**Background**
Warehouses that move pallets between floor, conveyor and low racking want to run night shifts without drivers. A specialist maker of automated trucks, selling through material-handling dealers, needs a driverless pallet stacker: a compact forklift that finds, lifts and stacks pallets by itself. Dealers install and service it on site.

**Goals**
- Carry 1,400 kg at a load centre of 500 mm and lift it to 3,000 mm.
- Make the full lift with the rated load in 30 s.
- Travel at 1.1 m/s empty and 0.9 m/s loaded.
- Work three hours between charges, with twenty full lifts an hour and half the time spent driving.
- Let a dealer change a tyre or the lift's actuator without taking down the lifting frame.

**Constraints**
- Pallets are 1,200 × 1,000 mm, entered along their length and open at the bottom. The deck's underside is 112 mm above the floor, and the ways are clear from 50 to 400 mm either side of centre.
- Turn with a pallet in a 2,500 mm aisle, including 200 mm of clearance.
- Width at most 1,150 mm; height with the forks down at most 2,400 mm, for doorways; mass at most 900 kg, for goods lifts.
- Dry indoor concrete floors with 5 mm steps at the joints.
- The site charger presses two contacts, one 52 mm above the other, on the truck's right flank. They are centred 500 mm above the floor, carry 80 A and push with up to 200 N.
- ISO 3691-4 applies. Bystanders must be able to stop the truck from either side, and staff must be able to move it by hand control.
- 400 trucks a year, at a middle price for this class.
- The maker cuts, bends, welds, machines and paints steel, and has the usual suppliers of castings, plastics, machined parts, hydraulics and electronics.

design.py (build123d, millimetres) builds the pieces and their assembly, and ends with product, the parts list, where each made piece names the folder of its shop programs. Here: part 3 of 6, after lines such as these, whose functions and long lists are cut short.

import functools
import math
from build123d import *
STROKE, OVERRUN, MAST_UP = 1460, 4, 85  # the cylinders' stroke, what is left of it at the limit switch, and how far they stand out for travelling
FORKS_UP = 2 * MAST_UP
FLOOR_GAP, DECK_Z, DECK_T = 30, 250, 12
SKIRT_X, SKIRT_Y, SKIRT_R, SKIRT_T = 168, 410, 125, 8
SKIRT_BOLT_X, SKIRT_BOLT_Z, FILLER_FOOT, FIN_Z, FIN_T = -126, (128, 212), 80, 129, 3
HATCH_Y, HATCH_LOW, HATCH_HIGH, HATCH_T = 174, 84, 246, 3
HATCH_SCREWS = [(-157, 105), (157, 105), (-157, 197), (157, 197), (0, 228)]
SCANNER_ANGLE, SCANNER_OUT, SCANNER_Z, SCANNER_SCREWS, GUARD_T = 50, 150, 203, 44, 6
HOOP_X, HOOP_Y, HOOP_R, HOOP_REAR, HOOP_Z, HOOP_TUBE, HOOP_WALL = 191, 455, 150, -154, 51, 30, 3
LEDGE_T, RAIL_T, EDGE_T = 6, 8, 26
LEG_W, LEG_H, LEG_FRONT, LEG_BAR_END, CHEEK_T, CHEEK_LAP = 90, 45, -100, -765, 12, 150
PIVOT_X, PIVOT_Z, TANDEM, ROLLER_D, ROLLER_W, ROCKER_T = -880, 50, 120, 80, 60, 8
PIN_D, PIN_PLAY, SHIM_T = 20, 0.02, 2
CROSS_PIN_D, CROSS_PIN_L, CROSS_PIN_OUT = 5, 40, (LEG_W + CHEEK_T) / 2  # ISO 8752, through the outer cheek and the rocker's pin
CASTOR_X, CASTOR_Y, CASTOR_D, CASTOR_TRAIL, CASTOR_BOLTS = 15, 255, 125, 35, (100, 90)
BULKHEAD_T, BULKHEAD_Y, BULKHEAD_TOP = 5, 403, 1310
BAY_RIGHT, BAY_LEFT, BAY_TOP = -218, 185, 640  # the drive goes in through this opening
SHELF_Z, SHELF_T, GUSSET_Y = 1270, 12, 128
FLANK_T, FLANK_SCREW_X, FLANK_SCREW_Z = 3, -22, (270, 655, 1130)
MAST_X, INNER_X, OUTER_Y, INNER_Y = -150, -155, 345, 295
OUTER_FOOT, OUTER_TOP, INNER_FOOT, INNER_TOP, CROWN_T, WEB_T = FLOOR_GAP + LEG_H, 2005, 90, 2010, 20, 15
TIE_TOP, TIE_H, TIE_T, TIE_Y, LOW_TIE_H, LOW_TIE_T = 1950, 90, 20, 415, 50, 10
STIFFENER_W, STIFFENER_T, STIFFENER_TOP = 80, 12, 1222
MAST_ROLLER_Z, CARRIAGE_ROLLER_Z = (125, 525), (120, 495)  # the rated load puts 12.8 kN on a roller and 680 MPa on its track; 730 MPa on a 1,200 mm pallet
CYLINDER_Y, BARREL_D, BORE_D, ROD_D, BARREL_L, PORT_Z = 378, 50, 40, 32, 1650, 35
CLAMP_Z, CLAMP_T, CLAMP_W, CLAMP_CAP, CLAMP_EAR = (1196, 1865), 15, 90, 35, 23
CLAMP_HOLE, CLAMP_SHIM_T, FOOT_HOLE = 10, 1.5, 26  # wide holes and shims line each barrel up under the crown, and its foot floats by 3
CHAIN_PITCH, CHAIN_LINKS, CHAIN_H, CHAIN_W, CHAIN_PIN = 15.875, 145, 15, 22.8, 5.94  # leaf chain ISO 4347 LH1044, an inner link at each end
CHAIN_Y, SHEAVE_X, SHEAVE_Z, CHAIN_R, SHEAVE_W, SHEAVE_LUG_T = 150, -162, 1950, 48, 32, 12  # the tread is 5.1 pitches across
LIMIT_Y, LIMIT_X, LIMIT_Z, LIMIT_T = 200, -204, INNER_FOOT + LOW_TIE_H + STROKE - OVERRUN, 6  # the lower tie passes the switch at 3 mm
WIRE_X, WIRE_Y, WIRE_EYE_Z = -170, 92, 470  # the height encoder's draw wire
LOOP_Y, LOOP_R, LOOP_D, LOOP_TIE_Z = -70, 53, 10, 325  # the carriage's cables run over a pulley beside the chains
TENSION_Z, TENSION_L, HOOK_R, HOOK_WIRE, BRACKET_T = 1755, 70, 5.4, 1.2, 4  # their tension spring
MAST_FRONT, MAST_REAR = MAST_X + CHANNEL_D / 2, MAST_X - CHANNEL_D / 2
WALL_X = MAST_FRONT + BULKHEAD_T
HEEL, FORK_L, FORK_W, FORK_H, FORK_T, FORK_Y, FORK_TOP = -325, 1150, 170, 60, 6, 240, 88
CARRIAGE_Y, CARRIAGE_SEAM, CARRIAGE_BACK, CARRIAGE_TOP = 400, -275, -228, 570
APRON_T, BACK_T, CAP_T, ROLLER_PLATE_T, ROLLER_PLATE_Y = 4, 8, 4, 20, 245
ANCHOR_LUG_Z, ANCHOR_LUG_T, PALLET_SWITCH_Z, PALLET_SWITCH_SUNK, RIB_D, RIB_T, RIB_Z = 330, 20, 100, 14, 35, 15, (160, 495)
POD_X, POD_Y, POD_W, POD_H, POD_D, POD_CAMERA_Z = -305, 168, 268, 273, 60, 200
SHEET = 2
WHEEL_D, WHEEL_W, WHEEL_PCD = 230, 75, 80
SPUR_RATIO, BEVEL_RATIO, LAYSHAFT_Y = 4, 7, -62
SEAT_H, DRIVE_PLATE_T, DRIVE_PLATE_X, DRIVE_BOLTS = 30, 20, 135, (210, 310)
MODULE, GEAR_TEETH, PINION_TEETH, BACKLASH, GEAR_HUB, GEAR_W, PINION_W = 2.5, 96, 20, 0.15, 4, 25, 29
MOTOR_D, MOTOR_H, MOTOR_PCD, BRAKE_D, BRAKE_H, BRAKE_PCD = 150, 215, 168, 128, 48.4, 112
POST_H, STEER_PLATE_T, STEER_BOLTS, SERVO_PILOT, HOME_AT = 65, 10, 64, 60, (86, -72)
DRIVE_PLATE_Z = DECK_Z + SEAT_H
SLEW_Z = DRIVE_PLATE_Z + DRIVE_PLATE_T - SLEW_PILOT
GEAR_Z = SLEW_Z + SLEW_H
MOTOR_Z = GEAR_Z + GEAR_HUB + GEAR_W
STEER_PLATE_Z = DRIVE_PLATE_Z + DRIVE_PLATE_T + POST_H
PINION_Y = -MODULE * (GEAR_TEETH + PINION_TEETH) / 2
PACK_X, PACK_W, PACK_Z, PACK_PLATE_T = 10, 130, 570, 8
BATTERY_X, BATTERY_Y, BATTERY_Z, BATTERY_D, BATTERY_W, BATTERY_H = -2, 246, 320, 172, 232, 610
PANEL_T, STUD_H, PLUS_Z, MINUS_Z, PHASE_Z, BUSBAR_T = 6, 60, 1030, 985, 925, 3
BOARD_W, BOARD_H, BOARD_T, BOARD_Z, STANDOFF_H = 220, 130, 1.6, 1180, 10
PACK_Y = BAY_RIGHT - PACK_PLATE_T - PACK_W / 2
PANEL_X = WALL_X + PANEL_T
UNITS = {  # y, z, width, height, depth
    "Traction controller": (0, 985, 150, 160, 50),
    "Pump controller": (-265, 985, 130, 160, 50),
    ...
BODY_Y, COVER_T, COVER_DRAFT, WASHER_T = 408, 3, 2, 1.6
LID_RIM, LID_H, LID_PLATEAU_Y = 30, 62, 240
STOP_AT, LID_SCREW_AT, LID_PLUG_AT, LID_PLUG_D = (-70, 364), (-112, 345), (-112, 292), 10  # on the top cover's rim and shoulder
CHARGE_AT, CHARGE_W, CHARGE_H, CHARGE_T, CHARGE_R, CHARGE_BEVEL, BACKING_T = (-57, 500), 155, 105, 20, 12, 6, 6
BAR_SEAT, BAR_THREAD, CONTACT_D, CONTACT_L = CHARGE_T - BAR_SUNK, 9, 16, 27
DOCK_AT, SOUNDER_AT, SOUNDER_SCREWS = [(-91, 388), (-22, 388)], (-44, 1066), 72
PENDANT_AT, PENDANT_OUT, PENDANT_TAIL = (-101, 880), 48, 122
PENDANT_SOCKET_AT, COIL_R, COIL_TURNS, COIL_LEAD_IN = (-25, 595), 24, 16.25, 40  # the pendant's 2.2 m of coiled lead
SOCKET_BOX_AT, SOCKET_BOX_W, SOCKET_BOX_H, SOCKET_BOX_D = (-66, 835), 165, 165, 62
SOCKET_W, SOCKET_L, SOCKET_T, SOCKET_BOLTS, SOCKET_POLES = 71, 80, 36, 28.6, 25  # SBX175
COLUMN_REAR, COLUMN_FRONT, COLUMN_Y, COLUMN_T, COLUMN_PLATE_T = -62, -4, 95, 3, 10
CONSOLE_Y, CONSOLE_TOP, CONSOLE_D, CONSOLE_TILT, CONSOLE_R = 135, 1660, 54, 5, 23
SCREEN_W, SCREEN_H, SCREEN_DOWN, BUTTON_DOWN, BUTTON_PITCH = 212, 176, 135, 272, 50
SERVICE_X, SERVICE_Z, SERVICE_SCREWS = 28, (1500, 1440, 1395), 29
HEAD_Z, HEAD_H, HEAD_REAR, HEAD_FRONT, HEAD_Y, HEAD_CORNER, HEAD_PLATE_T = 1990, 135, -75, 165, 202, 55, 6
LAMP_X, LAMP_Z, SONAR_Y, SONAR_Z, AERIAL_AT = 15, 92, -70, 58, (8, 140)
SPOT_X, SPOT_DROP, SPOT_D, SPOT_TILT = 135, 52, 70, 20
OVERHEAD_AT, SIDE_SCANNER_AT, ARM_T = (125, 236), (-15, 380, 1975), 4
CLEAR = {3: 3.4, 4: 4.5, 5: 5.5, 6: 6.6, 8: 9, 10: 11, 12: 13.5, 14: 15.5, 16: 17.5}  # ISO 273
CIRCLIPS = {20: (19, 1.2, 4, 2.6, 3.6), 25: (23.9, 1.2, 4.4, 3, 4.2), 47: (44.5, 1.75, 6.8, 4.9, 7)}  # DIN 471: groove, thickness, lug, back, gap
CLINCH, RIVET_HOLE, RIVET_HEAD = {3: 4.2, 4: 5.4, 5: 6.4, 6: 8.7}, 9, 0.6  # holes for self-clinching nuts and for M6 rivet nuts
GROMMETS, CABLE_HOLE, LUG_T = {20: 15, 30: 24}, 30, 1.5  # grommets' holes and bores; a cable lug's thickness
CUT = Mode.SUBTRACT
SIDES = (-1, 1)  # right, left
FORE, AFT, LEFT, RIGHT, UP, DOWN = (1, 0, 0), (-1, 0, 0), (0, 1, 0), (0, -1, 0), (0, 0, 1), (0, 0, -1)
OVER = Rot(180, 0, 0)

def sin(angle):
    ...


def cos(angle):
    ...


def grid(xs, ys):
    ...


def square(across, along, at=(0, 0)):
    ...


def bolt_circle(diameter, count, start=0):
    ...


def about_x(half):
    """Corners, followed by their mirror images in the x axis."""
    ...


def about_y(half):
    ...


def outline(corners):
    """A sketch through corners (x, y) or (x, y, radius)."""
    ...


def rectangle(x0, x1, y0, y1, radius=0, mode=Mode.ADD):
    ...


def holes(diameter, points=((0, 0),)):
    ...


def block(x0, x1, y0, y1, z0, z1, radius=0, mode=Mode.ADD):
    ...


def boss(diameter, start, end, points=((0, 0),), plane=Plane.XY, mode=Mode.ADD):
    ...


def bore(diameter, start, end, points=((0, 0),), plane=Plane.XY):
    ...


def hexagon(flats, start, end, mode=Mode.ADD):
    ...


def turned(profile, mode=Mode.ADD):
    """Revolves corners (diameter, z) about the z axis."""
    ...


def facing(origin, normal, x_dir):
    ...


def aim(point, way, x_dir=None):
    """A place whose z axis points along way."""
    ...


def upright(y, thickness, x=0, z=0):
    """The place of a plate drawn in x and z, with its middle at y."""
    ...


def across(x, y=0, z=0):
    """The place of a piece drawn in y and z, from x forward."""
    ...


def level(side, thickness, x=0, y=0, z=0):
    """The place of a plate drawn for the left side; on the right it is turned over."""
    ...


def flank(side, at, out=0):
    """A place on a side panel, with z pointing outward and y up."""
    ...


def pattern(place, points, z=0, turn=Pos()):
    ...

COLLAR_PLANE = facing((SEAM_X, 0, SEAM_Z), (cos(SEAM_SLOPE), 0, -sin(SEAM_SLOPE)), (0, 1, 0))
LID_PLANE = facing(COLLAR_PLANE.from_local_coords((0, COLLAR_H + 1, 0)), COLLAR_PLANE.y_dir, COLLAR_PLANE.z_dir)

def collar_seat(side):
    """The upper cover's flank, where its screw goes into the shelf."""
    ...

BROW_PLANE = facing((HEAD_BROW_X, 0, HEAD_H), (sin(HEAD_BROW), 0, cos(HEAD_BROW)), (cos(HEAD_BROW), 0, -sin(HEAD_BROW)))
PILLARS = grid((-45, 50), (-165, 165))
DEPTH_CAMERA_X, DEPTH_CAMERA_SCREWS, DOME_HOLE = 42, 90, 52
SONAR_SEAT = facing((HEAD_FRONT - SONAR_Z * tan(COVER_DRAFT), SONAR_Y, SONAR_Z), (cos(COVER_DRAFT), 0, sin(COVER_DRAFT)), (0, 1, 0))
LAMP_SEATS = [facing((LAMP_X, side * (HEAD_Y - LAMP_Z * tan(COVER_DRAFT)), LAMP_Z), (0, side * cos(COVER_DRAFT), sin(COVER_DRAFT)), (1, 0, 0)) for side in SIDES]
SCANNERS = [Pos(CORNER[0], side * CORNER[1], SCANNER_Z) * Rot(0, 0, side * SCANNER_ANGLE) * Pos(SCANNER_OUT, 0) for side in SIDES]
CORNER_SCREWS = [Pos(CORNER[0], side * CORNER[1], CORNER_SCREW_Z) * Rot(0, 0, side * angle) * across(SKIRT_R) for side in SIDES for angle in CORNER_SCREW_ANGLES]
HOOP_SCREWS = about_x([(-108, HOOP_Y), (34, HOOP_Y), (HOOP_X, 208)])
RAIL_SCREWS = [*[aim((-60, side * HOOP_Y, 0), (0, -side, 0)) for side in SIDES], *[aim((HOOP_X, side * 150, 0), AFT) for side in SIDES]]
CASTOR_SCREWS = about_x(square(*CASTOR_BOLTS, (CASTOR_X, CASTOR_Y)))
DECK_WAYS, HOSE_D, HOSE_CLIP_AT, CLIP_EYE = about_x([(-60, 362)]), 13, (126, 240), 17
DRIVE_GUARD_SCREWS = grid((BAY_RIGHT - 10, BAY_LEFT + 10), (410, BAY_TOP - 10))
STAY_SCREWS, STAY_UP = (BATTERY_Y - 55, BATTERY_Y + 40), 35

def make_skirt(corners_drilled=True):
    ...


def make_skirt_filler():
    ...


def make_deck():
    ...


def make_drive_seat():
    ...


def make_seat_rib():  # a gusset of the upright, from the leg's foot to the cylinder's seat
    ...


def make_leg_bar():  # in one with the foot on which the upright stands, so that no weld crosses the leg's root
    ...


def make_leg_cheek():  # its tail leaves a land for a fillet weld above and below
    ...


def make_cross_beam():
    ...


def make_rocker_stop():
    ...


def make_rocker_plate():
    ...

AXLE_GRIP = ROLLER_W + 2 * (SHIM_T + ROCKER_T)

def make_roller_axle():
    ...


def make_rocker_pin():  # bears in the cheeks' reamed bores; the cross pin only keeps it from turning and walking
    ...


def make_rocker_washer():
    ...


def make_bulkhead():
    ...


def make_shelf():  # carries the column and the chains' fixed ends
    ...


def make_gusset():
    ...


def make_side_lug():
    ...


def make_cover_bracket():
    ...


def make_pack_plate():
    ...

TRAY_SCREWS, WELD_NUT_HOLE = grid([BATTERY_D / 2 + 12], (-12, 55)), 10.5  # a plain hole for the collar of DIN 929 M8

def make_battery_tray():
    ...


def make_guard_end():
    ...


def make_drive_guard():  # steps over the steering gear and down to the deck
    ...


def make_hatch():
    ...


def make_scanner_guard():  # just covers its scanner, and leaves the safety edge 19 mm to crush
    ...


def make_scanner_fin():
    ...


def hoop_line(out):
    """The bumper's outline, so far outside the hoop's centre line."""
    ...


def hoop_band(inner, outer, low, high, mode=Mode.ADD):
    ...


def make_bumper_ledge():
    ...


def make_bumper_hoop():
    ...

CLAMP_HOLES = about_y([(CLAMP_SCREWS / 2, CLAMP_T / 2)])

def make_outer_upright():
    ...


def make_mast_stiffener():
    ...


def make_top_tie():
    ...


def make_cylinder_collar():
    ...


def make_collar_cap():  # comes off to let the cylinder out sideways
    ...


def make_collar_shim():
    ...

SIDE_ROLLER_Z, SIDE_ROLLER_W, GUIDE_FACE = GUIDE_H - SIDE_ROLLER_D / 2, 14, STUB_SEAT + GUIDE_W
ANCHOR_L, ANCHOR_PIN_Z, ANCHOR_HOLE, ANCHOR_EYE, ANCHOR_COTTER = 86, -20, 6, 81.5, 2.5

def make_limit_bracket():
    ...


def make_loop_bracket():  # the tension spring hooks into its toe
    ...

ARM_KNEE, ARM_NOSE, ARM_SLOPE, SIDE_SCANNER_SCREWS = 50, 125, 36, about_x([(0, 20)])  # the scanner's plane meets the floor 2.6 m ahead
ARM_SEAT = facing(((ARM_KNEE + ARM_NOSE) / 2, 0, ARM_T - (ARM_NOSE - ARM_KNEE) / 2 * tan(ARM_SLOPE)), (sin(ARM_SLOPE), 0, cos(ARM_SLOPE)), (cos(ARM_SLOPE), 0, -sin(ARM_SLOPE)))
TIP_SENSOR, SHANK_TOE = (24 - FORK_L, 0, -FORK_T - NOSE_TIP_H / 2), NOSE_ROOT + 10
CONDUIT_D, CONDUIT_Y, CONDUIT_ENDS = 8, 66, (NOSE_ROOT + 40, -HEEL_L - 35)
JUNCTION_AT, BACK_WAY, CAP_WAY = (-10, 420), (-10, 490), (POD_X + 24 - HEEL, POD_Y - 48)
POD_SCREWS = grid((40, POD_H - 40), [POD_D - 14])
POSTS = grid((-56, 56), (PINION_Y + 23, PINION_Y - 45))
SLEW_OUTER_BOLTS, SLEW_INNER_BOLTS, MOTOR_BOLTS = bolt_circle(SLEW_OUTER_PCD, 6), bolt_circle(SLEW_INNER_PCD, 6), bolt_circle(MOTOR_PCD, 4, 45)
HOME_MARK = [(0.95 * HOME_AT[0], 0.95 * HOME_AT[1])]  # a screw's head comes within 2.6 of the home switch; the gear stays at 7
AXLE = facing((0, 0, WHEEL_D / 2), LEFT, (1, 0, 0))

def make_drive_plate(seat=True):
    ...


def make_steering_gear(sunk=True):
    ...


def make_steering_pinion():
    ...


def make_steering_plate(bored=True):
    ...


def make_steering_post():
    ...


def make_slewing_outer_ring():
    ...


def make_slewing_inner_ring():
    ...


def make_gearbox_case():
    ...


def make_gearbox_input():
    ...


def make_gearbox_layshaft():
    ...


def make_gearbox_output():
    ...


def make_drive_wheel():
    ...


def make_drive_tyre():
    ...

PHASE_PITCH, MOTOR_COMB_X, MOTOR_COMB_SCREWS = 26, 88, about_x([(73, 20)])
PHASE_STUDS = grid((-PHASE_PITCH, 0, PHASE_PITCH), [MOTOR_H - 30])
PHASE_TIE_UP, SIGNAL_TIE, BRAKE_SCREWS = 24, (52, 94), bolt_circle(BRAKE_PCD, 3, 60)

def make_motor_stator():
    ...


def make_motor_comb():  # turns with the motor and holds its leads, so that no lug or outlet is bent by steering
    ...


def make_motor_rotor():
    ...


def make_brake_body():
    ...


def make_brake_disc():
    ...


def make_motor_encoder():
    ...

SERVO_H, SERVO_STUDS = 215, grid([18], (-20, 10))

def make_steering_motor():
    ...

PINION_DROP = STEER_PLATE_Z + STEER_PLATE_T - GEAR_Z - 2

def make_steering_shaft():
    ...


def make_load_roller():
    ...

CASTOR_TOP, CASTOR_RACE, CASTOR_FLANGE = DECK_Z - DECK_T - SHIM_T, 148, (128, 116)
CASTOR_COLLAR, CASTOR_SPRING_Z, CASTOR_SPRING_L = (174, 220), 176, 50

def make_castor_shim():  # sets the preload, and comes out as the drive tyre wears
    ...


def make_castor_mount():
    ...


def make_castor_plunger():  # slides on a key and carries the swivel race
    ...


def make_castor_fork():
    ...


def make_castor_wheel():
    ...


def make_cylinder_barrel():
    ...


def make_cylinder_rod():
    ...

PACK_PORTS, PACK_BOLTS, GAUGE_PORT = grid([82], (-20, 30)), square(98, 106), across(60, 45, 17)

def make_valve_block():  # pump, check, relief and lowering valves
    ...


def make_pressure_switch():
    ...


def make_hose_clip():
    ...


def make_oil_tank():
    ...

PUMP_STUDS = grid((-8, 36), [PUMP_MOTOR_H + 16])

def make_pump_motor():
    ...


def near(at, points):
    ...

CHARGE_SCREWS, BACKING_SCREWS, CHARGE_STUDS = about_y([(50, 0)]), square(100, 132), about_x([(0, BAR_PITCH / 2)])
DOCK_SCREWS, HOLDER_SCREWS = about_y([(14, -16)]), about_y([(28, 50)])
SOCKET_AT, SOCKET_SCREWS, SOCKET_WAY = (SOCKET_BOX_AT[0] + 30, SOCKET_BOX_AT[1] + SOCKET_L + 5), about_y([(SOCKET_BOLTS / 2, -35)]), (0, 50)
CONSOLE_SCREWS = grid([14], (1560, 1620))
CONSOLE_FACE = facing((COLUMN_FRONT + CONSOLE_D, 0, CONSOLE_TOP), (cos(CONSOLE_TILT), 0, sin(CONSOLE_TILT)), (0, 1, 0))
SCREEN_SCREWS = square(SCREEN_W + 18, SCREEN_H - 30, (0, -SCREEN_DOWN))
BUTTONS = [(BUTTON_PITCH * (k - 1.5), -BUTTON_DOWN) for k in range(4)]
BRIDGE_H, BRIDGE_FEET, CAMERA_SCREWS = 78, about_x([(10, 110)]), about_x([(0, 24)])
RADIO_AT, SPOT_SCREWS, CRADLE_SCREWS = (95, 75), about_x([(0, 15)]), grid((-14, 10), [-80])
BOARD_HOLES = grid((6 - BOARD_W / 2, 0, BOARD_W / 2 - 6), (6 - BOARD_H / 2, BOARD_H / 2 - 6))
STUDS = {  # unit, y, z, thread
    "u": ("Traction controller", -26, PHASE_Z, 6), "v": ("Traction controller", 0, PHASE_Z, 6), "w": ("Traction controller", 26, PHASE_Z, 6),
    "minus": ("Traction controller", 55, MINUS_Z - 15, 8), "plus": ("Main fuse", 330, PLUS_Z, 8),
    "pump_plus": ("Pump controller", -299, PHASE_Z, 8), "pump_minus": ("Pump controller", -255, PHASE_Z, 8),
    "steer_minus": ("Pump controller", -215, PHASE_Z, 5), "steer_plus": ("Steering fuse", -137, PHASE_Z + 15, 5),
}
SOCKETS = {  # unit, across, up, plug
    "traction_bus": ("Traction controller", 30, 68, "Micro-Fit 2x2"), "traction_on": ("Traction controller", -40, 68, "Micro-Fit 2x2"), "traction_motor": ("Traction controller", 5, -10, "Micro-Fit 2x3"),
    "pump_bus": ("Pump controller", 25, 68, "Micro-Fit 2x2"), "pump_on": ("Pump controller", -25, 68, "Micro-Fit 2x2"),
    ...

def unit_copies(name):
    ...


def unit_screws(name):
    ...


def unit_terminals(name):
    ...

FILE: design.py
def make_vehicle_board():
    with BuildPart() as board:
        with BuildSketch():
            Rectangle(BOARD_W, BOARD_H)
            holes(3.2, BOARD_HOLES)
        extrude(amount=BOARD_T)
    return board.part


# ---------------------------------------------------------------- Bought electrical units

def make_panel_unit(name):
    y, z, width, height, depth = UNITS[name]
    with BuildPart() as unit:
        block(-width / 2, width / 2, -height / 2 - 13, height / 2 + 13, 0, 3, 3)
        block(-width / 2, width / 2, -height / 2, height / 2, 3, depth, 5)
        bore(CLEAR[5], 0, 3, unit_screws(name))
        for at in unit_terminals(name):
            boss(20, depth, STUD_H, [at])
            bore(8, STUD_H - 16, STUD_H, [at])
        for owner, stud_y, stud_z, size in STUDS.values():
            if owner == name:
                boss(2.2 * size, depth, STUD_H, [(stud_y - y, stud_z - z)])
                boss(size, STUD_H, STUD_H + 2 * size, [(stud_y - y, stud_z - z)])
        for owner, u, v, _ in SOCKETS.values():
            if owner == name:
                block(u - 10, u + 10, v - 8, v + 8, depth, depth + 3)
        if name == "Computer":
            with BuildSketch(Plane.XY.offset(depth)):
                with Locations((0, -42), (0, 45)), GridLocations(10, 1, 17, 1):
                    Rectangle(5, 36)
            extrude(amount=-12, mode=CUT)
    return unit.part


BATTERY_STUDS = {"charge_plus": (28, -60), "charge_minus": (60, -60), "hand_plus": (-16, 20), "hand_minus": (14, 20)}  # dead until a charger answers
BATTERY_MAIN, BATTERY_AUX, BATTERY_PILOT = (60, 5), (58, 85), (25, 85)


def make_battery():
    with BuildPart() as battery:
        block(-BATTERY_D / 2, BATTERY_D / 2, -BATTERY_W / 2, BATTERY_W / 2, 0, BATTERY_H, 8)
        block(0, BATTERY_D / 2 + 24, -30, 72, 0, 4, 5)
        bore(CLEAR[8], 0, 4, TRAY_SCREWS)
        bore(6, BATTERY_H - 12, BATTERY_H, [(WALL_X + 28 - BATTERY_X, y - BATTERY_Y) for y in STAY_SCREWS])
        boss(20, BATTERY_H, BATTERY_H + 12, BATTERY_STUDS.values())
        boss(8, BATTERY_H + 12, BATTERY_H + 28, BATTERY_STUDS.values())
        with BuildSketch(Plane.XY.offset(BATTERY_H)):
            for at, size in ((BATTERY_MAIN, (32, 62)), (BATTERY_AUX, (20, 20)), (BATTERY_PILOT, (12, 12))):
                with Locations(at):
                    Rectangle(*size)
        extrude(amount=8)
    return battery.part


def make_scanner_body():
    with BuildPart() as scanner:
        block(-38, 38, -40, 40, -42, -12, 14)
        block(-14, 14, -32, 32, -12, 0, 5)
        bore(5, -12, 0, about_x([(0, SCANNER_SCREWS / 2)]))
    return scanner.part


def make_scanner_optics():
    with BuildPart() as optics:
        block(-38, 38, -40, 40, -86, -42, 14)
        with BuildSketch(Plane.YZ.offset(38)):  # the seam round the service port's flap
            rectangle(-14, 14, -82, -50, 4)
            rectangle(-12.5, 12.5, -80.5, -51.5, 2.5, CUT)
        extrude(amount=-1, mode=CUT)
        turned([(0, -86), (68, -86), (56, -116), (58, -116), (58, -123, 2), (0, -123)])
    return optics.part


def make_side_scanner():
    with BuildPart() as scanner:
        block(-30, 30, -30, 30, -48, 0, 8)
        bore(4, -8, 0, SIDE_SCANNER_SCREWS)
    return scanner.part


def make_side_scanner_optics():
    with BuildPart() as optics:
        turned([(0, -48), (58, -48), (48, -84, 5), (0, -84)])
    return optics.part


def make_overhead_scanner():
    with BuildPart() as scanner:
        block(-27, 27, -26, 26, 0, 42, 4)
        bore(3, 0, 8, about_y([(22, -21)]))
    return scanner.part


def make_overhead_optics():
    with BuildPart() as optics:
        turned([(0, 0), (45, 0), (45, -14), (40, -40, 5), (0, -40)])
    return optics.part


def make_edge_rail():
    with BuildPart() as rail:
        hoop_band(HOOP_TUBE / 2, HOOP_TUBE / 2 + RAIL_T, -17, 21)
        for place in RAIL_SCREWS:
            bore(5, -HOOP_TUBE / 2 - RAIL_T, 0, plane=Plane(place))
    return rail.part


def make_safety_edge():
    inner = HOOP_TUBE / 2 + RAIL_T
    with BuildPart() as edge:
        with BuildLine() as path:
            FilletPolyline(*hoop_line(0), radius=HOOP_R)
        section = outline(about_x([(-inner, 17), (-inner - EDGE_T, 17, 15)]))
        sweep(facing((HOOP_REAR, -HOOP_Y, 0), FORE, LEFT) * section, path.line)
    return edge.part


SENSOR_L = 45


@functools.cache
def make_barrel_sensor():  # M18 x 1
    with BuildPart() as sensor:
        turned([(0, -SENSOR_L), (18, -SENSOR_L), (18, 0), (22, 0), (22, 3, 1), (0, 3)])
    return sensor.part


@functools.cache
def make_push_button():
    with BuildPart() as button:
        turned([(0, -28), (22, -28), (22, 0), (29, 0), (29, 5, 2), (21, 5), (21, 8, 1.5), (0, 8)])
    return button.part


def make_key_switch():
    with BuildPart() as switch:
        add(make_push_button())
        extrude(Plane.YZ * outline(about_y([(4, 7), (4, 13), (11, 15, 3), (11, 32, 6)])), amount=1.2, both=True)
    return switch.part


def make_service_socket():
    with BuildPart() as socket:
        block(-19, 19, -19, 19, 0, 3, 4)
        turned([(0, -22), (22, -22), (22, 1), (28, 1), (28, 14, 3), (0, 14)])
        bore(CLEAR[3], 0, 3, square(SERVICE_SCREWS, SERVICE_SCREWS))
    return socket.part


def make_vent_plug():  # M12 x 1.5
    with BuildPart() as plug:
        turned([(0, -9), (12, -9), (12, 1), (15, 1), (15, 16, 4), (0, 16)])
        hexagon(16, 0, 5)
    return plug.part


def make_stop_body():
    with BuildPart() as body:
        turned([(0, -13), (22, -13), (22, 0), (56, 0), (56, 1.5), (30, 1.5), (30, 11, 1.2), (18.3, 11), (18.3, 5), (0, 5)])
    return body.part


def make_stop_head():
    with BuildPart() as head:
        turned([(0, 5), (18.3, 5), (18.3, 20), (40, 20, 1.5), (40, 39, 9), (0, 39)])
    return head.part


def make_stop_contacts():
    with BuildPart() as contacts:
        block(-14.5, 14.5, -14.5, 14.5, -19, -13, 2)
        block(-19, 19, -10, 10, -47, -19)
    return contacts.part


def make_green_lamp():
    with BuildPart() as lamp:
        turned([(0, -26), (8, -26), (8, -20), (22, -20), (22, 0), (50, 0), (50, 50, 24), (0, 50)])
    return lamp.part


def make_spot_body():
    with BuildPart() as body:
        turned([(0, -26), (50, -26, 6), (SPOT_D, -8), (SPOT_D, 26), (SPOT_D - 8, 26), (SPOT_D - 8, 22), (0, 22)])
        boss(16, -SPOT_D / 2 - 3, SPOT_D / 2 + 3, plane=Plane.YZ)
        for side in SIDES:
            bore(6, side * (SPOT_D / 2 - 9), side * (SPOT_D / 2 + 3), plane=Plane.YZ)
    return body.part


def make_spot_lens():
    with BuildPart() as lens:
        turned([(0, 22), (SPOT_D - 8, 22), (SPOT_D - 8, 36, 12), (0, 36)])
    return lens.part


def make_aerial():
    with BuildPart() as aerial:
        turned([(0, 18), (12, 18), (12, 0), (20, 0), (20, -40), (18, -42), (18, -205, 8), (0, -205)])
    return aerial.part


def make_navigation_camera():
    with BuildPart() as camera:
        turned([(0, 0), (70, 0), (70, 46, 2), (50, 46), (50, 54), (0, 54)])
        block(-12, 12, -38, -20, 10, 34, 2)
        bore(4, 0, 8, CAMERA_SCREWS)
    return camera.part


def make_camera_dome():
    with BuildPart() as dome:
        turned([(0, 54), (48, 54), (44, 76, 18), (0, 76)])
    return dome.part


def make_depth_camera():
    with BuildPart() as camera:
        block(-22, 22, -62, 62, 0, 30, 8)
        fillet(camera.edges().group_by(Axis.Z)[-1], 4)
        bore(20, 28, 30, grid([0], (-36, 0, 36)))
        boss(12, -8, 0)  # M12 socket
        bore(4, 0, 9, about_x([(0, DEPTH_CAMERA_SCREWS / 2)]))
    return camera.part


def make_pallet_camera():
    with BuildPart() as camera:
        block(-66, 66, -26, 26, 0, 40, 6)
        bore(22, 0, 2, grid((-30, 0, 30), [0]))
        bore(4, 0, 9, about_y([(58, 0)]))
    return camera.part


def make_radio():
    with BuildPart() as radio:
        block(-28, 28, -52, 52, 0, 2, 4)
        block(-28, 28, -39, 39, 2, 30, 4)
        bore(CLEAR[5], 0, 2, about_x([(0, 46)]))
    return radio.part


def make_screen_case():
    with BuildPart() as case:
        block(-SCREEN_W / 2 - 14, SCREEN_W / 2 + 14, -SCREEN_H / 2 - 10, SCREEN_H / 2 + 10, -9, 0, 4)
        block(-80, 80, -60, 70, -22, -9, 4)
        bore(3, -8, 0, near((0, SCREEN_DOWN), SCREEN_SCREWS))
    return case.part


def make_screen_glass():
    with BuildPart() as glass:
        block(0.5 - SCREEN_W / 2, SCREEN_W / 2 - 0.5, 0.5 - SCREEN_H / 2, SCREEN_H / 2 - 0.5, 0, SHEET, 4)
    return glass.part


PENDANT_KEYS = grid((-21, 21), (70, 29))  # the stop button first


def make_pendant():
    with BuildPart() as pendant:
        block(-46, 46, 0, 100, -36, 36, 4)
        fillet(pendant.edges().group_by(Axis.Z)[-1], 3)
        block(-42, 42, 90, 111, -30, 34, 3)
        loft([(Plane.XZ.offset(down) * outline([(x, y, 12) for x, y in about_x([(-w, -d), (w, -d)])])).face() for down, w, d in ((0, 32, 22), (45, 31, 21), (105, 17, 17))], ruled=True)
        block(-15, 15, -103, 10, 0, 25, 3)
        boss(22, 105, PENDANT_TAIL, plane=Plane.XZ)
    return pendant.part


def make_pendant_keys():
    with BuildPart() as keys:
        block(-41, 41, 10, 92, 36, 37, 4)
        block(-41, 41, 89, 97, 36, 46, 2)
        with BuildSketch(Plane.XY.offset(37)):
            with Locations(*PENDANT_KEYS[1:]):
                RectangleRounded(24, 24, 3)
        extrude(amount=7)
    return keys.part


def make_pendant_socket():  # M12 in an M16 x 1.5 body
    with BuildPart() as socket:
        turned([(0, -10), (16, -10), (16, 0), (20, 0), (20, 4, 1), (0, 4)])
    return socket.part


def make_pendant_stop():
    with BuildPart() as stop:
        turned([(0, 37), (18, 37), (18, 46), (32, 46), (32, 58, 6), (0, 58)])
    return stop.part


def make_sounder():
    with BuildPart() as sounder:
        block(-41, 41, -41, 41, -8, 0, 6)
        boss(66, -28, -8)
        bore(70, -4, 0)
        bore(4, -8, 0, square(SOUNDER_SCREWS, SOUNDER_SCREWS))
    return sounder.part


def make_docking_sensor():
    with BuildPart() as sensor:
        block(-21, 21, -22, 22, 0, 5, 4)
        block(-21, 21, -9, 22, 5, 16, 4)
        block(-14, 14, 0, 14, 15, 16, 2, CUT)
        bore(CLEAR[4], 0, 5, DOCK_SCREWS)
    return sensor.part


def make_charging_socket():  # mouth down; the leads leave its upper end
    with BuildPart() as socket:
        block(-SOCKET_W / 2, SOCKET_W / 2, -SOCKET_L, 0, 0, SOCKET_T, 3)
        block(4 - SOCKET_W / 2, SOCKET_W / 2 - 4, -SOCKET_L, 24 - SOCKET_L, 12, SOCKET_T - 4, mode=CUT)
        bore(CLEAR[6], 0, SOCKET_T, SOCKET_SCREWS)
    return socket.part


def make_height_encoder():
    with BuildPart() as encoder:
        block(-22, 22, -50, 50, 0, 4, 4)
        block(-22, 26, -30, 30, 4, 74, 8)
        boss(12, 74, 84)
        bore(CLEAR[6], 0, 4, about_x([(0, 42)]))
    return encoder.part


def make_junction_box():
    with BuildPart() as box:
        block(-28, 28, -30, 30, 0, 20, 5)
        bore(CLEAR[4], 0, 20, about_x([(0, 20)]))
    return box.part


# ---------------------------------------------------------------- The load

PALLET_L, PALLET_W, BOARD, BLOCK_H, LOAD_H = 1200, 1000, 22, 90, 1530  # ISO 6780, open at the bottom


def make_pallet():
    with BuildPart() as pallet:
        for y in (50 - PALLET_W / 2, 0, PALLET_W / 2 - 50):
            block(-PALLET_L / 2, PALLET_L / 2, y - 50, y + 50, -BLOCK_H - BOARD, 0)
            for side in SIDES:
                block(side * 72, side * (PALLET_L / 2 - 130), y - 50, y + 50, -BLOCK_H, -BOARD, mode=CUT)
        with BuildSketch():
            with GridLocations((PALLET_L - 130) / 7, 1, 8, 1):
                Rectangle(130, PALLET_W)
        extrude(amount=BOARD)
    return pallet.part


def make_cartons():
    with BuildPart() as load:
        block(5 - PALLET_L / 2, PALLET_L / 2 - 5, 15 - PALLET_W / 2, PALLET_W / 2 - 15, 0, LOAD_H - 5)
        with BuildPart(mode=Mode.PRIVATE) as carton:
            Box(PALLET_L / 2, PALLET_W / 2 - 10, LOAD_H / 2)
            chamfer(carton.edges(), 4)
        with Locations(*[(0, 0, LOAD_H * (k + 0.5) / 2) for k in range(2)]), GridLocations(PALLET_L / 2, PALLET_W / 2 - 10, 2, 2):
            add(carton.part)
    return load.part


# ---------------------------------------------------------------- Standard parts

@functools.cache
def make_cap_screw(size, length):  # ISO 4762
    head, key = {3: (5.5, 2.5), 4: (7, 3), 5: (8.5, 4), 6: (10, 5), 8: (13, 6), 10: (16, 8), 12: (18, 10)}[size]
    with BuildPart() as screw:
        turned([(0, -length), (size - 1, -length), (size, 0.5 - length), (size, 0), (head, 0), (head, 0.9 * size), (head - 0.2 * size, size), (0, size)])
        hexagon(key, 0.45 * size, size, CUT)
    return screw.part


@functools.cache
def make_button_screw(size, length):  # ISO 7380
    head, key = {3: (5.7, 2), 4: (7.6, 2.5), 5: (9.5, 3), 6: (10.5, 4), 8: (14, 5), 10: (17.5, 6)}[size]
    with BuildPart() as screw:
        turned([(0, -length), (size - 1, -length), (size, 0.5 - length), (size, 0), (head, 0), (head, 0.08 * size), (0.62 * head, 0.55 * size, 0.25 * size), (0, 0.55 * size)])
        hexagon(key, 0.2 * size, size, CUT)
    return screw.part


@functools.cache
def make_sunk_screw(size, length):  # ISO 10642
    with BuildPart() as screw:
        turned([(0, -length), (size - 1, -length), (size, 0.5 - length), (size, -0.62 * size), (2.24 * size, 0), (0, 0)])
        hexagon({4: 2.5, 8: 5}[size], -0.4 * size, 0, CUT)
    return screw.part


def make_rod_bolt():  # ISO 4017 M16 x 45
    with BuildPart() as bolt:
        hexagon(24, 0, 10)
        boss(16, -45, 0)
    return bolt.part


@functools.cache
def make_set_screw(size, length):  # ISO 4026
    with BuildPart() as screw:
        turned([(0, -length), (0.68 * size, -length), (size, 0.16 * size - length), (size, 0), (0, 0)])
        hexagon(size / 2, -size / 2, 0, CUT)
    return screw.part


@functools.cache
def make_nut(size, flats, height, flange=0):
    with BuildPart() as nut:
        hexagon(flats, 0, height)
        if flange:
            boss(flange, 0, 2)
        bore(size, 0, height)
    return nut.part


def make_weld_nut():  # DIN 929 M8, as welded
    with BuildPart() as nut:
        hexagon(14, 0, 6.5)
        boss(WELD_NUT_HOLE - 0.1, -0.9, 0)
        bore(8, -0.9, 6.5)
    return nut.part


def make_cross_pin():  # ISO 8752, as fitted
    with BuildPart() as pin:
        turned(about_x([(CROSS_PIN_D, CROSS_PIN_L / 2 - 1), (CROSS_PIN_D - 1, CROSS_PIN_L / 2), (CROSS_PIN_D - 2, CROSS_PIN_L / 2)]))
        block(-0.3, 0.3, -CROSS_PIN_D, 0, -CROSS_PIN_L / 2, CROSS_PIN_L / 2, mode=CUT)
    return pin.part


@functools.cache
def make_ring(inner, outer, width, *radius):
    with BuildPart() as ring:
        turned([(inner, 0), (outer, 0, *radius), (outer, width, *radius), (inner, width)])
    return ring.part


@functools.cache
def make_circlip(shaft):  # DIN 471
    groove, thickness, lug, back, gap = CIRCLIPS[shaft]
    inner, eye = groove / 2, gap / 2 + 2
    with BuildPart() as clip:
        with BuildSketch() as flat:
            with Locations((0, 0.2 * back)):
                Circle(inner + 0.8 * back)
            with Locations(*about_y([(eye, -0.6 * inner)])):
                Rectangle(4, inner + lug, align=(Align.CENTER, Align.MAX))
            Circle(inner + lug, mode=Mode.INTERSECT)
            holes(groove)
            Rectangle(gap, inner + 2 * lug, align=(Align.CENTER, Align.MAX), mode=CUT)
            fillet(flat.vertices(), 0.15 * back)
            holes(2, about_y([(eye, -math.sqrt((inner + lug - 2) ** 2 - eye ** 2))]))
        extrude(amount=thickness)
    return clip.part


CLEVIS_L, CLEVIS_EYE = 29, 25.8


def make_anchor_pin():  # the chain maker's, for LH1044
    with BuildPart() as pin:
        turned([(0, -CLEVIS_L), (CHAIN_PIN - 1.2, -CLEVIS_L), (CHAIN_PIN, 1.2 - CLEVIS_L), (CHAIN_PIN, 0), (10, 0), (10, 1.5), (9, 2), (0, 2)])
        bore(1.6, -5, 5, [(0, -CLEVIS_EYE)], Plane.XZ)
    return pin.part


def make_split_pin(size, shaft):
    wire, reach = 0.42 * size, shaft / 2 + size / 2
    with BuildPart() as pin:
        with BuildSketch():
            rectangle(-wire, wire, -reach, reach)
            with Locations((0, reach + 0.6 * size)):
                Circle(0.88 * size)
            holes(2 * wire, [(0, reach + 0.6 * size)])
            with Locations(*[Pos(0, 0.15 * size - reach) * Rot(0, 0, 60 * side) for side in SIDES]):
                Rectangle(wire, 4 + size, align=(Align.CENTER, Align.MAX))
        extrude(amount=0.22 * size, both=True)
    return pin.part


@functools.cache
def make_clinch_nut(size):
    body, height = {3: (6.3, 1.5), 4: (7.9, 2), 5: (8.7, 2), 6: (11, 4)}[size]
    with BuildPart() as nut:
        turned([(size, -0.9), (CLINCH[size], -0.9), (CLINCH[size], 0), (body, 0), (body, height), (size, height)])
    return nut.part


def make_rivet_nut():  # M6, as set in the hoop's wall
    fold = -HOOP_WALL - 1.6
    with BuildPart() as nut:
        turned([(7.2, RIVET_HEAD), (9.9, RIVET_HEAD), (9.9, 0), (RIVET_HOLE, 0), (RIVET_HOLE, -HOOP_WALL), (12, -HOOP_WALL), (12, fold), (8.9, fold), (8.9, -11.2), (6, -11.2), (6, fold), (7.2, fold)])
    return nut.part


def make_grommet(hole, wall):
    way, lip = GROMMETS[hole], hole + 4
    with BuildPart() as grommet:
        turned([(way, 2, 0.5), (lip, 2, 0.8), (lip, 0), (hole, 0), (hole, -wall), (hole + 1.6, -wall), (hole - 1, -wall - 3), (way, -wall - 3, 0.5)])
    return grommet.part

def make_blanking_plug(hole, wall):
    with BuildPart() as plug:
        turned([(0, 1.5), (hole + 4, 1.5, 1), (hole + 4, 0), (hole, 0), (hole, -wall), (hole + 1.6, -wall), (hole - 1, -wall - 3), (0, -wall - 3)])
    return plug.part


def make_standoff():
    with BuildPart() as standoff:
        hexagon(5.5, 0, STANDOFF_H)
        boss(3, -5, 0)
        bore(3, STANDOFF_H - 7, STANDOFF_H)
    return standoff.part


# ---------------------------------------------------------------- Places

PLACED = {}


def copies(name, piece, places):
    PLACED[name] = places
    return [place * piece for place in places]


def both_ends(places):
    """Each place of an axle twice: looking to the right, and to the left."""
    return [place * turn for place in places for turn in (Pos(), Rot(0, 180, 0))]


def behind(place, wall):
    """Where the nut sits on what is put through a wall."""
    return place * Pos(0, 0, -wall) * OVER


def on_panel(name):
    return pattern(across(PANEL_X, *UNITS[name][:2]), unit_copies(name))


MAST, CARRIAGE, HEAD, HOOP = Pos(0, 0, MAST_UP), Pos(0, 0, FORKS_UP), Pos(0, 0, HEAD_Z), Pos(0, 0, HOOP_Z)
CHEEKS = [upright(s * FORK_Y + k * (LEG_W + CHEEK_T) / 2, CHEEK_T, PIVOT_X, PIVOT_Z) for s in SIDES for k in SIDES]
PIVOTS = [aim((PIVOT_X, s * FORK_Y, PIVOT_Z), RIGHT) for s in SIDES]
ROCKER_PINS = [aim(p.position, (0, s, 0)) for s, p in zip(SIDES, PIVOTS)]
AXLES = [aim((PIVOT_X + k * TANDEM / 2, s * FORK_Y, ROLLER_D / 2), RIGHT) for s in SIDES for k in SIDES]
CASTORS = [Pos(CASTOR_X, s * CASTOR_Y) for s in SIDES]
CASTOR_AXLES = [p * aim((-CASTOR_TRAIL, 0, CASTOR_D / 2), RIGHT) for p in CASTORS]
MOTOR, BRAKE = Pos(0, 0, MOTOR_Z), Pos(0, 0, MOTOR_Z + MOTOR_H)
SERVO, MESH = Pos(0, PINION_Y, STEER_PLATE_Z + STEER_PLATE_T), Rot(0, 0, 180 / PINION_TEETH)
HOME_SWITCH = aim((*HOME_AT, STEER_PLATE_Z), DOWN)
PACK, BATTERY, STAY = Pos(PACK_X, PACK_Y, PACK_Z), Pos(BATTERY_X, BATTERY_Y, BATTERY_Z), Pos(WALL_X, 0, BATTERY_Z + BATTERY_H)
CYLINDERS, HOSE_CLIP = [Pos(MAST_X, s * CYLINDER_Y, DECK_Z) for s in SIDES], Pos(*HOSE_CLIP_AT, DECK_Z)
COLLARS = [level(s, CLAMP_T, MAST_X, CYLINDER_Y, z) for s in SIDES for z in CLAMP_Z]
CLAMP_SEATS = [p * aim((x, CLAMP_EAR, z), LEFT) for p in COLLARS for x, z in CLAMP_HOLES]
SHEAVES = [MAST * aim((SHEAVE_X, s * CHAIN_Y, SHEAVE_Z), RIGHT) for s in SIDES]
PULLEY, TENSIONER = MAST * aim((SHEAVE_X, LOOP_Y, SHEAVE_Z), RIGHT), Pos(MAST_FRONT - BRACKET_T / 2, LOOP_Y, TENSION_Z)
CROWN_PINS, GRIP = [*SHEAVES, PULLEY], TENSIONER * Pos(0, 0, TENSION_L + 2 * HOOK_R - HOOK_WIRE)
STUBS = [MAST * aim((MAST_X, s * INNER_Y, z), (0, s, 0)) for s in SIDES for z in MAST_ROLLER_Z]
STUBS += [CARRIAGE * aim((INNER_X, s * ROLLER_PLATE_Y, z), (0, s, 0)) for s in SIDES for z in CARRIAGE_ROLLER_Z]
SIDE_ROLLERS = [p * aim((-SIDE_ROLLER_W / 2, 0, SIDE_ROLLER_Z), FORE) for p in STUBS]
CHAIN_FALLS, NUT_H = CHAIN_LINKS * CHAIN_PITCH - math.pi * CHAIN_R, 12.8
ANCHOR_OUT = SHEAVE_Z - (SHELF_Z + SHELF_T + ANCHOR_LUG_Z + ANCHOR_LUG_T + CHAIN_FALLS) / 2 + ANCHOR_PIN_Z
ANCHORS = [aim((SHEAVE_X + CHAIN_R, s * CHAIN_Y, SHELF_Z + SHELF_T + ANCHOR_OUT), DOWN) for s in SIDES]
ANCHORS += [CARRIAGE * aim((SHEAVE_X - CHAIN_R, s * CHAIN_Y, ANCHOR_LUG_Z + ANCHOR_LUG_T + ANCHOR_OUT), DOWN) for s in SIDES]
ANCHOR_PINS = [p * aim((0, 12, ANCHOR_PIN_Z), LEFT) for p in ANCHORS]
LIMIT_SWITCH, HEIGHT_ENCODER = aim((LIMIT_X, LIMIT_Y, LIMIT_Z), AFT), Pos(WIRE_X, WIRE_Y, DECK_Z)
FORKS = [CARRIAGE * Pos(HEEL, s * FORK_Y, FORK_TOP) for s in SIDES]
CONDUITS = [p * Pos(0, -s * CONDUIT_Y, -FORK_T - CONDUIT_D / 2) for s, p in zip(SIDES, FORKS)]
TIP_SENSORS = [p * aim(TIP_SENSOR, AFT) for p in FORKS]
SWITCH_POCKET = CARRIAGE * Pos(HEEL + APRON_T, 0, PALLET_SWITCH_Z)
PALLET_SWITCH, JUNCTION = SWITCH_POCKET * aim((PALLET_SWITCH_SUNK, 0, 0), AFT), CARRIAGE * across(CARRIAGE_BACK, *JUNCTION_AT)
POD = CARRIAGE * across(POD_X, POD_Y, CARRIAGE_TOP)
POD_SEATS = [POD * aim((s * POD_W / 2, y, z), (s, 0, 0)) for s in SIDES for y, z in POD_SCREWS]
PALLET_CAMERA = POD * Pos(0, POD_CAMERA_Z, SHEET)
LUG_NUTS = {size: [across(PANEL_X + STUD_H + LUG_T, y, z) for _, y, z, thread in STUDS.values() if thread == size] for size in (5, 6, 8)}
LUG_NUTS[5] += pattern(SERVO, SERVO_STUDS, SERVO_H + LUG_T)
LUG_NUTS[6] += pattern(MOTOR * across(90), PHASE_STUDS, LUG_T)
LUG_NUTS[8] += pattern(PACK * across(-10), PUMP_STUDS, LUG_T) + pattern(BATTERY, BATTERY_STUDS.values(), BATTERY_H + 12 + LUG_T)
VEHICLE_BOARD = across(PANEL_X + STANDOFF_H, 0, BOARD_Z)
CHARGER, DOCKS, SOUNDER, HAND_SOCKET = flank(-1, CHARGE_AT), [flank(-1, at) for at in DOCK_AT], flank(-1, SOUNDER_AT, -FLANK_T), flank(1, SOCKET_AT)
CONTACTS, SOCKET_BOX = pattern(CHARGER, CHARGE_STUDS, BAR_SEAT, OVER), Pos(SOCKET_BOX_AT[0], BODY_Y, SOCKET_BOX_AT[1])
PENDANT, PENDANT_SOCKET = flank(-1, PENDANT_AT, PENDANT_OUT), flank(-1, PENDANT_SOCKET_AT)
COVER_SEATS = [COLLAR_PLANE.location * collar_seat(s).location for s in SIDES] + pattern(LID_PLANE.location, about_x([LID_SCREW_AT]), LID_RIM) + pattern(HEAD, PILLARS, HEAD_H)
COVER_SCREWS = [p * Pos(0, 0, WASHER_T) for p in COVER_SEATS]
STOPS = pattern(LID_PLANE.location, about_x([STOP_AT])[::-1], LID_RIM)
FACE = CONSOLE_FACE.location
SCREEN, CONTROLS = FACE * Pos(0, -SCREEN_DOWN), pattern(FACE, BUTTONS, SHEET)
CONSOLE_SEATS = [aim((COLUMN_FRONT + x, s * CONSOLE_Y, z), (0, s, 0)) for s in SIDES for x, z in CONSOLE_SCREWS]
SERVICE = [aim((SERVICE_X, -CONSOLE_Y, z), RIGHT) for z in SERVICE_Z]
CAMERA, RADIO, AERIALS = HEAD * Pos(0, 0, HEAD_PLATE_T + BRIDGE_H), HEAD * Pos(*RADIO_AT, HEAD_PLATE_T), pattern(HEAD, about_x([AERIAL_AT]))
DEPTH_CAMERA, LAMPS, SONAR = HEAD * BROW_PLANE.location * Pos(DEPTH_CAMERA_X, 0), [HEAD * seat.location for seat in LAMP_SEATS], HEAD * SONAR_SEAT.location
SPOT = HEAD * aim((SPOT_X, 0, -SPOT_DROP), (cos(SPOT_TILT), 0, -sin(SPOT_TILT)))
OVERHEAD, SIDE_SCANNER = HEAD * Pos(*OVERHEAD_AT), Pos(*SIDE_SCANNER_AT) * ARM_SEAT.offset(-ARM_T).location
PALLET = CARRIAGE * Pos(HEEL - 5 - PALLET_L / 2, 0, FORK_TOP)


if __name__ == "__main__":
    assembly = Compound(children=[
        # Chassis
        *copies("Skirt", make_skirt(), [Pos()]),  # Skirt
        *copies("Skirt filler", make_skirt_filler(), [upright(s * (SKIRT_Y - SKIRT_T / 2), SKIRT_T) for s in SIDES]),  # Skirt filler
        *copies("Deck", make_deck(), [Pos(0, 0, DECK_Z - DECK_T)]),  # Deck
        *copies("Drive seat", make_drive_seat(), [Pos(0, s * DRIVE_BOLTS[1] / 2, DECK_Z) for s in SIDES]),  # Drive seat
        *copies("Seat rib", make_seat_rib(), [aim((SKIRT_BOLT_X, 0, 0), (s, 0, 0), (0, s, 0)) for s in SIDES]),  # Seat rib
        *copies("Leg bar", make_leg_bar(), [level(s, LEG_H, 0, FORK_Y, FLOOR_GAP) for s in SIDES]),  # Leg bar
        *copies("Leg cheek", make_leg_cheek(), CHEEKS),  # Leg cheek
        *copies("Rocker stop", make_rocker_stop(), [p * Pos(s * (TANDEM / 2 + 11), 0) for p in both_ends(PIVOTS) for s in SIDES]),  # Rocker stop
        *copies("Cross beam", make_cross_beam(), [Pos(MAST_REAR, 0, FLOOR_GAP + LEG_H / 2)]),  # Cross beam
        *copies("Outer upright", make_outer_upright(), [Pos(MAST_X, s * OUTER_Y) * Rot(0, 0, 90 + 90 * s) for s in SIDES]),  # Outer upright
        *copies("Mast stiffener", make_mast_stiffener(), [Pos(MAST_REAR - STIFFENER_T / 2, s * (BODY_Y - STIFFENER_W / 2)) for s in SIDES]),  # Mast stiffener
        *copies("Top tie", make_top_tie(), [across(MAST_FRONT, 0, TIE_TOP)]),  # Top tie
        *copies("Limit bracket", make_limit_bracket(), [Pos(MAST_FRONT, LIMIT_Y, TIE_TOP - TIE_H)]),  # Limit bracket
        *copies("Loop bracket", make_loop_bracket(), [TENSIONER * across(0)]),  # Loop bracket
        *copies("Bulkhead", make_bulkhead(), [across(MAST_FRONT)]),  # Bulkhead
        *copies("Shelf", make_shelf(), [Pos(0, 0, SHELF_Z)]),  # Shelf
        *copies("Gusset", make_gusset(), [upright(s * GUSSET_Y, GUARD_T, WALL_X, SHELF_Z) for s in SIDES]),  # Gusset
        *copies("Side lug", make_side_lug(), [upright(s * (BULKHEAD_Y - GUARD_T / 2), GUARD_T, FLANK_SCREW_X, z) for s in SIDES for z in FLANK_SCREW_Z]),  # Side lug
        *copies("Cover bracket", make_cover_bracket(), [Pos(0, s * LID_SCREW_AT[1], SHELF_Z + SHELF_T) for s in SIDES]),  # Cover bracket
        *copies("Pack plate", make_pack_plate(), [upright(BAY_RIGHT - PACK_PLATE_T / 2, PACK_PLATE_T, PACK_X, PACK_Z)]),  # Pack plate
        *copies("Battery tray", make_battery_tray(), [BATTERY]),  # Battery tray
        *copies("Scanner guard", make_scanner_guard(), [level(s, GUARD_T, z=SCANNER_Z) for s in SIDES]),  # Scanner guard
        *copies("Scanner fin", make_scanner_fin(), [level(s, FIN_T, z=FIN_Z) for s in SIDES]),  # Scanner fin
        *copies("Bumper ledge", make_bumper_ledge(), [HOOP * Pos(0, 0, HOOP_TUBE / 2 + RIVET_HEAD)]),  # Bumper ledge
        *copies("Skirt bolt", make_button_screw(10, 25), [aim((SKIRT_BOLT_X, s * SKIRT_Y, z), (0, s, 0)) for s in SIDES for z in SKIRT_BOLT_Z]),  # Skirt bolt
        # Bumper, scanners and hatch
        *copies("Bumper hoop", make_bumper_hoop(), [HOOP]),  # Bumper hoop
        *copies("Edge rail", make_edge_rail(), [HOOP]),  # Edge rail
        *copies("Safety edge", make_safety_edge(), [HOOP]),  # Safety edge
        *copies("Rail screw", make_button_screw(5, 10), [HOOP * p * Pos(0, 0, HOOP_WALL - HOOP_TUBE / 2) for p in RAIL_SCREWS]),  # Rail screw
        *copies("Rivet nut", make_rivet_nut(), pattern(HOOP, HOOP_SCREWS, HOOP_TUBE / 2)),  # Rivet nut
        *copies("Hoop screw", make_cap_screw(6, 20), pattern(HOOP, HOOP_SCREWS, HOOP_TUBE / 2 + RIVET_HEAD + LEDGE_T)),  # Hoop screw
        *copies("Scanner body", make_scanner_body(), SCANNERS),  # Scanner body
        *copies("Scanner optics", make_scanner_optics(), SCANNERS),  # Scanner optics
        *copies("Scanner screw", make_button_screw(5, 16), [p for place in SCANNERS for p in pattern(place, about_x([(0, SCANNER_SCREWS / 2)]), GUARD_T)]),  # Scanner screw
        *copies("Corner screw", make_button_screw(6, 8), CORNER_SCREWS),  # Corner screw
        *copies("Hatch", make_hatch(), [across(SKIRT_X)]),  # Hatch
        *copies("Hatch screw", make_button_screw(8, 12), pattern(across(SKIRT_X), HATCH_SCREWS, HATCH_T)),  # Hatch screw
        # Running gear
        *copies("Rocker plate", make_rocker_plate(), [p * Pos(0, 0, ROLLER_W / 2 + SHIM_T) for p in both_ends(PIVOTS)]),  # Rocker plate
        *copies("Rocker pin", make_rocker_pin(), ROCKER_PINS),  # Rocker pin
        *copies("Rocker washer", make_rocker_washer(), [p * Pos(0, 0, AXLE_GRIP / 2 + 0.1) for p in both_ends(PIVOTS)]),  # Rocker washer
        *copies("Cross pin", make_cross_pin(), [p * aim((0, 0, CROSS_PIN_OUT), LEFT) for p in ROCKER_PINS]),  # Cross pin
        *copies("Roller axle", make_roller_axle(), AXLES),  # Roller axle
        *copies("Load roller", make_load_roller(), AXLES),  # Load roller
        *copies("Roller bearing outer", make_ring(29.2, 47, 14), [p * Pos(0, 0, ROLLER_W / 2 - 14) for p in both_ends(AXLES)]),  # Roller bearing outer
        *copies("Roller bearing inner", make_ring(20, 28.6, 14), [p * Pos(0, 0, ROLLER_W / 2 - 14) for p in both_ends(AXLES)]),  # Roller bearing inner
        *copies("Roller shim", make_ring(20.1, 28, SHIM_T), [p * Pos(0, 0, ROLLER_W / 2) for p in both_ends(AXLES)]),  # Roller shim
        *copies("Axle circlip", make_circlip(PIN_D), [p * Pos(0, 0, AXLE_GRIP / 2 + 0.05) for p in both_ends(AXLES)]),  # Axle circlip
        *copies("Castor mount", make_castor_mount(), CASTORS),  # Castor mount
        *copies("Castor plunger", make_castor_plunger(), CASTORS),  # Castor plunger
        *copies("Castor spring", make_ring(32, 44, CASTOR_SPRING_L), [p * Pos(0, 0, CASTOR_SPRING_Z) for p in CASTORS]),  # Castor spring
        *copies("Castor shim", make_castor_shim(), [p * Pos(0, 0, CASTOR_TOP) for p in CASTORS]),  # Castor shim
        *copies("Castor fork", make_castor_fork(), CASTORS),  # Castor fork
        *copies("Castor wheel", make_castor_wheel(), CASTOR_AXLES),  # Castor wheel
        *copies("Castor screw", make_cap_screw(10, 20), pattern(Pos(), CASTOR_SCREWS, CASTOR_TOP - 8, OVER)),  # Castor screw
        # Drive and steering
        *copies("Drive plate", make_drive_plate(), [Pos(0, 0, DRIVE_PLATE_Z)]),  # Drive plate
        *copies("Drive plate screw", make_cap_screw(12, 45), pattern(Pos(), square(*DRIVE_BOLTS), DRIVE_PLATE_Z + DRIVE_PLATE_T)),  # Drive plate screw
        *copies("Slewing outer ring", make_slewing_outer_ring(), [Pos(0, 0, SLEW_Z)]),  # Slewing outer ring
        *copies("Slewing inner ring", make_slewing_inner_ring(), [Pos(0, 0, SLEW_Z)]),  # Slewing inner ring
        *copies("Outer ring screw", make_cap_screw(8, 35), pattern(Pos(), SLEW_OUTER_BOLTS, GEAR_Z - 9)),  # Outer ring screw
        *copies("Gearbox case", make_gearbox_case(), [Pos()]),  # Gearbox case
        *copies("Gearbox input", make_gearbox_input(), [Pos()]),  # Gearbox input
        *copies("Gearbox layshaft", make_gearbox_layshaft(), [Pos(0, LAYSHAFT_Y)]),  # Gearbox layshaft
        *copies("Gearbox output", make_gearbox_output(), [AXLE.location]),  # Gearbox output
        *copies("Drive wheel", make_drive_wheel(), [AXLE.location]),  # Drive wheel
        *copies("Drive tyre", make_drive_tyre(), [AXLE.location]),  # Drive tyre
        *copies("Wheel nut", make_nut(12, 18, 12, 26), pattern(AXLE.location, bolt_circle(WHEEL_PCD, 5), -10)),  # Wheel nut
        *copies("Steering gear", make_steering_gear(), [Pos(0, 0, GEAR_Z)]),  # Steering gear
        *copies("Inner ring screw", make_cap_screw(8, 65), pattern(Pos(), SLEW_INNER_BOLTS, MOTOR_Z - 9)),  # Inner ring screw
        *copies("Motor stator", make_motor_stator(), [MOTOR]),  # Motor stator
        *copies("Motor rotor", make_motor_rotor(), [MOTOR]),  # Motor rotor
        *copies("Motor screw", make_cap_screw(8, 30), pattern(MOTOR, MOTOR_BOLTS, 12)),  # Motor screw
        *copies("Brake body", make_brake_body(), [BRAKE]),  # Brake body
        *copies("Brake disc", make_brake_disc(), [BRAKE]),  # Brake disc
        *copies("Brake screw", make_cap_screw(6, 60), pattern(BRAKE, BRAKE_SCREWS, BRAKE_H)),  # Brake screw
        *copies("Motor encoder", make_motor_encoder(), [BRAKE * Pos(0, 0, BRAKE_H)]),  # Motor encoder
        *copies("Encoder screw", make_cap_screw(4, 10), pattern(BRAKE, about_x([(0, 36)]), BRAKE_H + 2)),  # Encoder screw
        *copies("Motor comb", make_motor_comb(), [BRAKE]),  # Motor comb
        *copies("Comb screw", make_cap_screw(5, 12), pattern(BRAKE, MOTOR_COMB_SCREWS, 3)),  # Comb screw
        *copies("Steering post", make_steering_post(), pattern(Pos(), POSTS, STEER_PLATE_Z - POST_H / 2)),  # Steering post
        *copies("Steering plate", make_steering_plate(), [Pos(0, 0, STEER_PLATE_Z)]),  # Steering plate
        *copies("Post screw", make_cap_screw(8, 90), pattern(Pos(), POSTS, STEER_PLATE_Z + STEER_PLATE_T)),  # Post screw
        *copies("Steering motor", make_steering_motor(), [SERVO]),  # Steering motor
        *copies("Steering shaft", make_steering_shaft(), [SERVO * MESH]),  # Steering shaft
        *copies("Steering pinion", make_steering_pinion(), [SERVO * MESH * Pos(0, 0, -PINION_DROP)]),  # Steering pinion
        *copies("Pinion washer", make_ring(6.4, 25, 2), [SERVO * Pos(0, 0, -PINION_DROP - 2)]),  # Pinion washer
        *copies("Pinion screw", make_cap_screw(6, 16), [SERVO * Pos(0, 0, -PINION_DROP - 2) * OVER]),  # Pinion screw
        *copies("Servo screw", make_cap_screw(6, 20), pattern(SERVO, square(STEER_BOLTS, STEER_BOLTS), 10)),  # Servo screw
        *copies("Home switch", make_barrel_sensor(), [HOME_SWITCH]),  # Home switch
        *copies("Home screw", make_button_screw(8, 12), pattern(MOTOR, HOME_MARK)),  # Home screw
        *copies("Home nut", make_nut(18, 24, 4), [behind(HOME_SWITCH, STEER_PLATE_T)]),  # Home nut
        *copies("Drive guard", make_drive_guard(), [across(MAST_FRONT - SHEET)]),  # Drive guard
        *copies("Guard end", make_guard_end(), [upright(y, SHEET, MAST_FRONT) for y in (BAY_RIGHT - SHEET / 2, BAY_LEFT + SHEET / 2)]),  # Guard end
        *copies("Guard screw", make_button_screw(5, 8), pattern(across(MAST_FRONT - SHEET), DRIVE_GUARD_SCREWS, 0, OVER)),  # Guard screw
        # Hydraulics
        *copies("Valve block", make_valve_block(), [PACK]),  # Valve block
        *copies("Pressure switch", make_pressure_switch(), [PACK * GAUGE_PORT]),  # Pressure switch
        *copies("Oil tank", make_oil_tank(), [PACK]),  # Oil tank
        *copies("Pump motor", make_pump_motor(), [PACK]),  # Pump motor
        *copies("Tie bolt", make_cap_screw(6, 90), pattern(PACK, PACK_BOLTS, 45)),  # Tie bolt
        *copies("Pack screw", make_cap_screw(10, 25), [PACK * aim((x, PACK_W / 2 + PACK_PLATE_T, 0), LEFT) for x in (-35, 35)]),  # Pack screw
        *copies("Hose clip", make_hose_clip(), [HOSE_CLIP]),  # Hose clip
        *copies("Clip screw", make_cap_screw(6, 12), [HOSE_CLIP * Pos(CLIP_EYE, 0, 2)]),  # Clip screw
        *copies("Cylinder barrel", make_cylinder_barrel(), CYLINDERS),  # Cylinder barrel
        *copies("Cylinder rod", make_cylinder_rod(), [MAST * p for p in CYLINDERS]),  # Cylinder rod
        *copies("Collar shim", make_collar_shim(), [upright(s * (OUTER_Y + CLAMP_SHIM_T / 2), CLAMP_SHIM_T, MAST_X, z) for s in SIDES for z in CLAMP_Z]),  # Collar shim
        *copies("Cylinder collar", make_cylinder_collar(), COLLARS),  # Cylinder collar
        *copies("Collar cap", make_collar_cap(), COLLARS),  # Collar cap
        *copies("Collar washer", make_ring(6.4, 17, 3), CLAMP_SEATS),  # Collar washer
        *copies("Collar screw", make_cap_screw(6, 70), [p * Pos(0, 0, 3) for p in CLAMP_SEATS]),  # Collar screw
        *copies("Collar set screw", make_set_screw(8, 10), [p * aim((0, CLAMP_CAP, CLAMP_T / 2), LEFT) for p in COLLARS]),  # Collar set screw
        *copies("Rod bolt", make_rod_bolt(), [MAST * Pos(MAST_X, s * CYLINDER_Y, INNER_TOP + CROWN_T) for s in SIDES]),  # Rod bolt
        *copies("Height encoder", make_height_encoder(), [HEIGHT_ENCODER]),  # Height encoder
        *copies("Height encoder screw", make_cap_screw(6, 16), pattern(HEIGHT_ENCODER, about_x([(0, 42)]), 4)),  # Height encoder screw
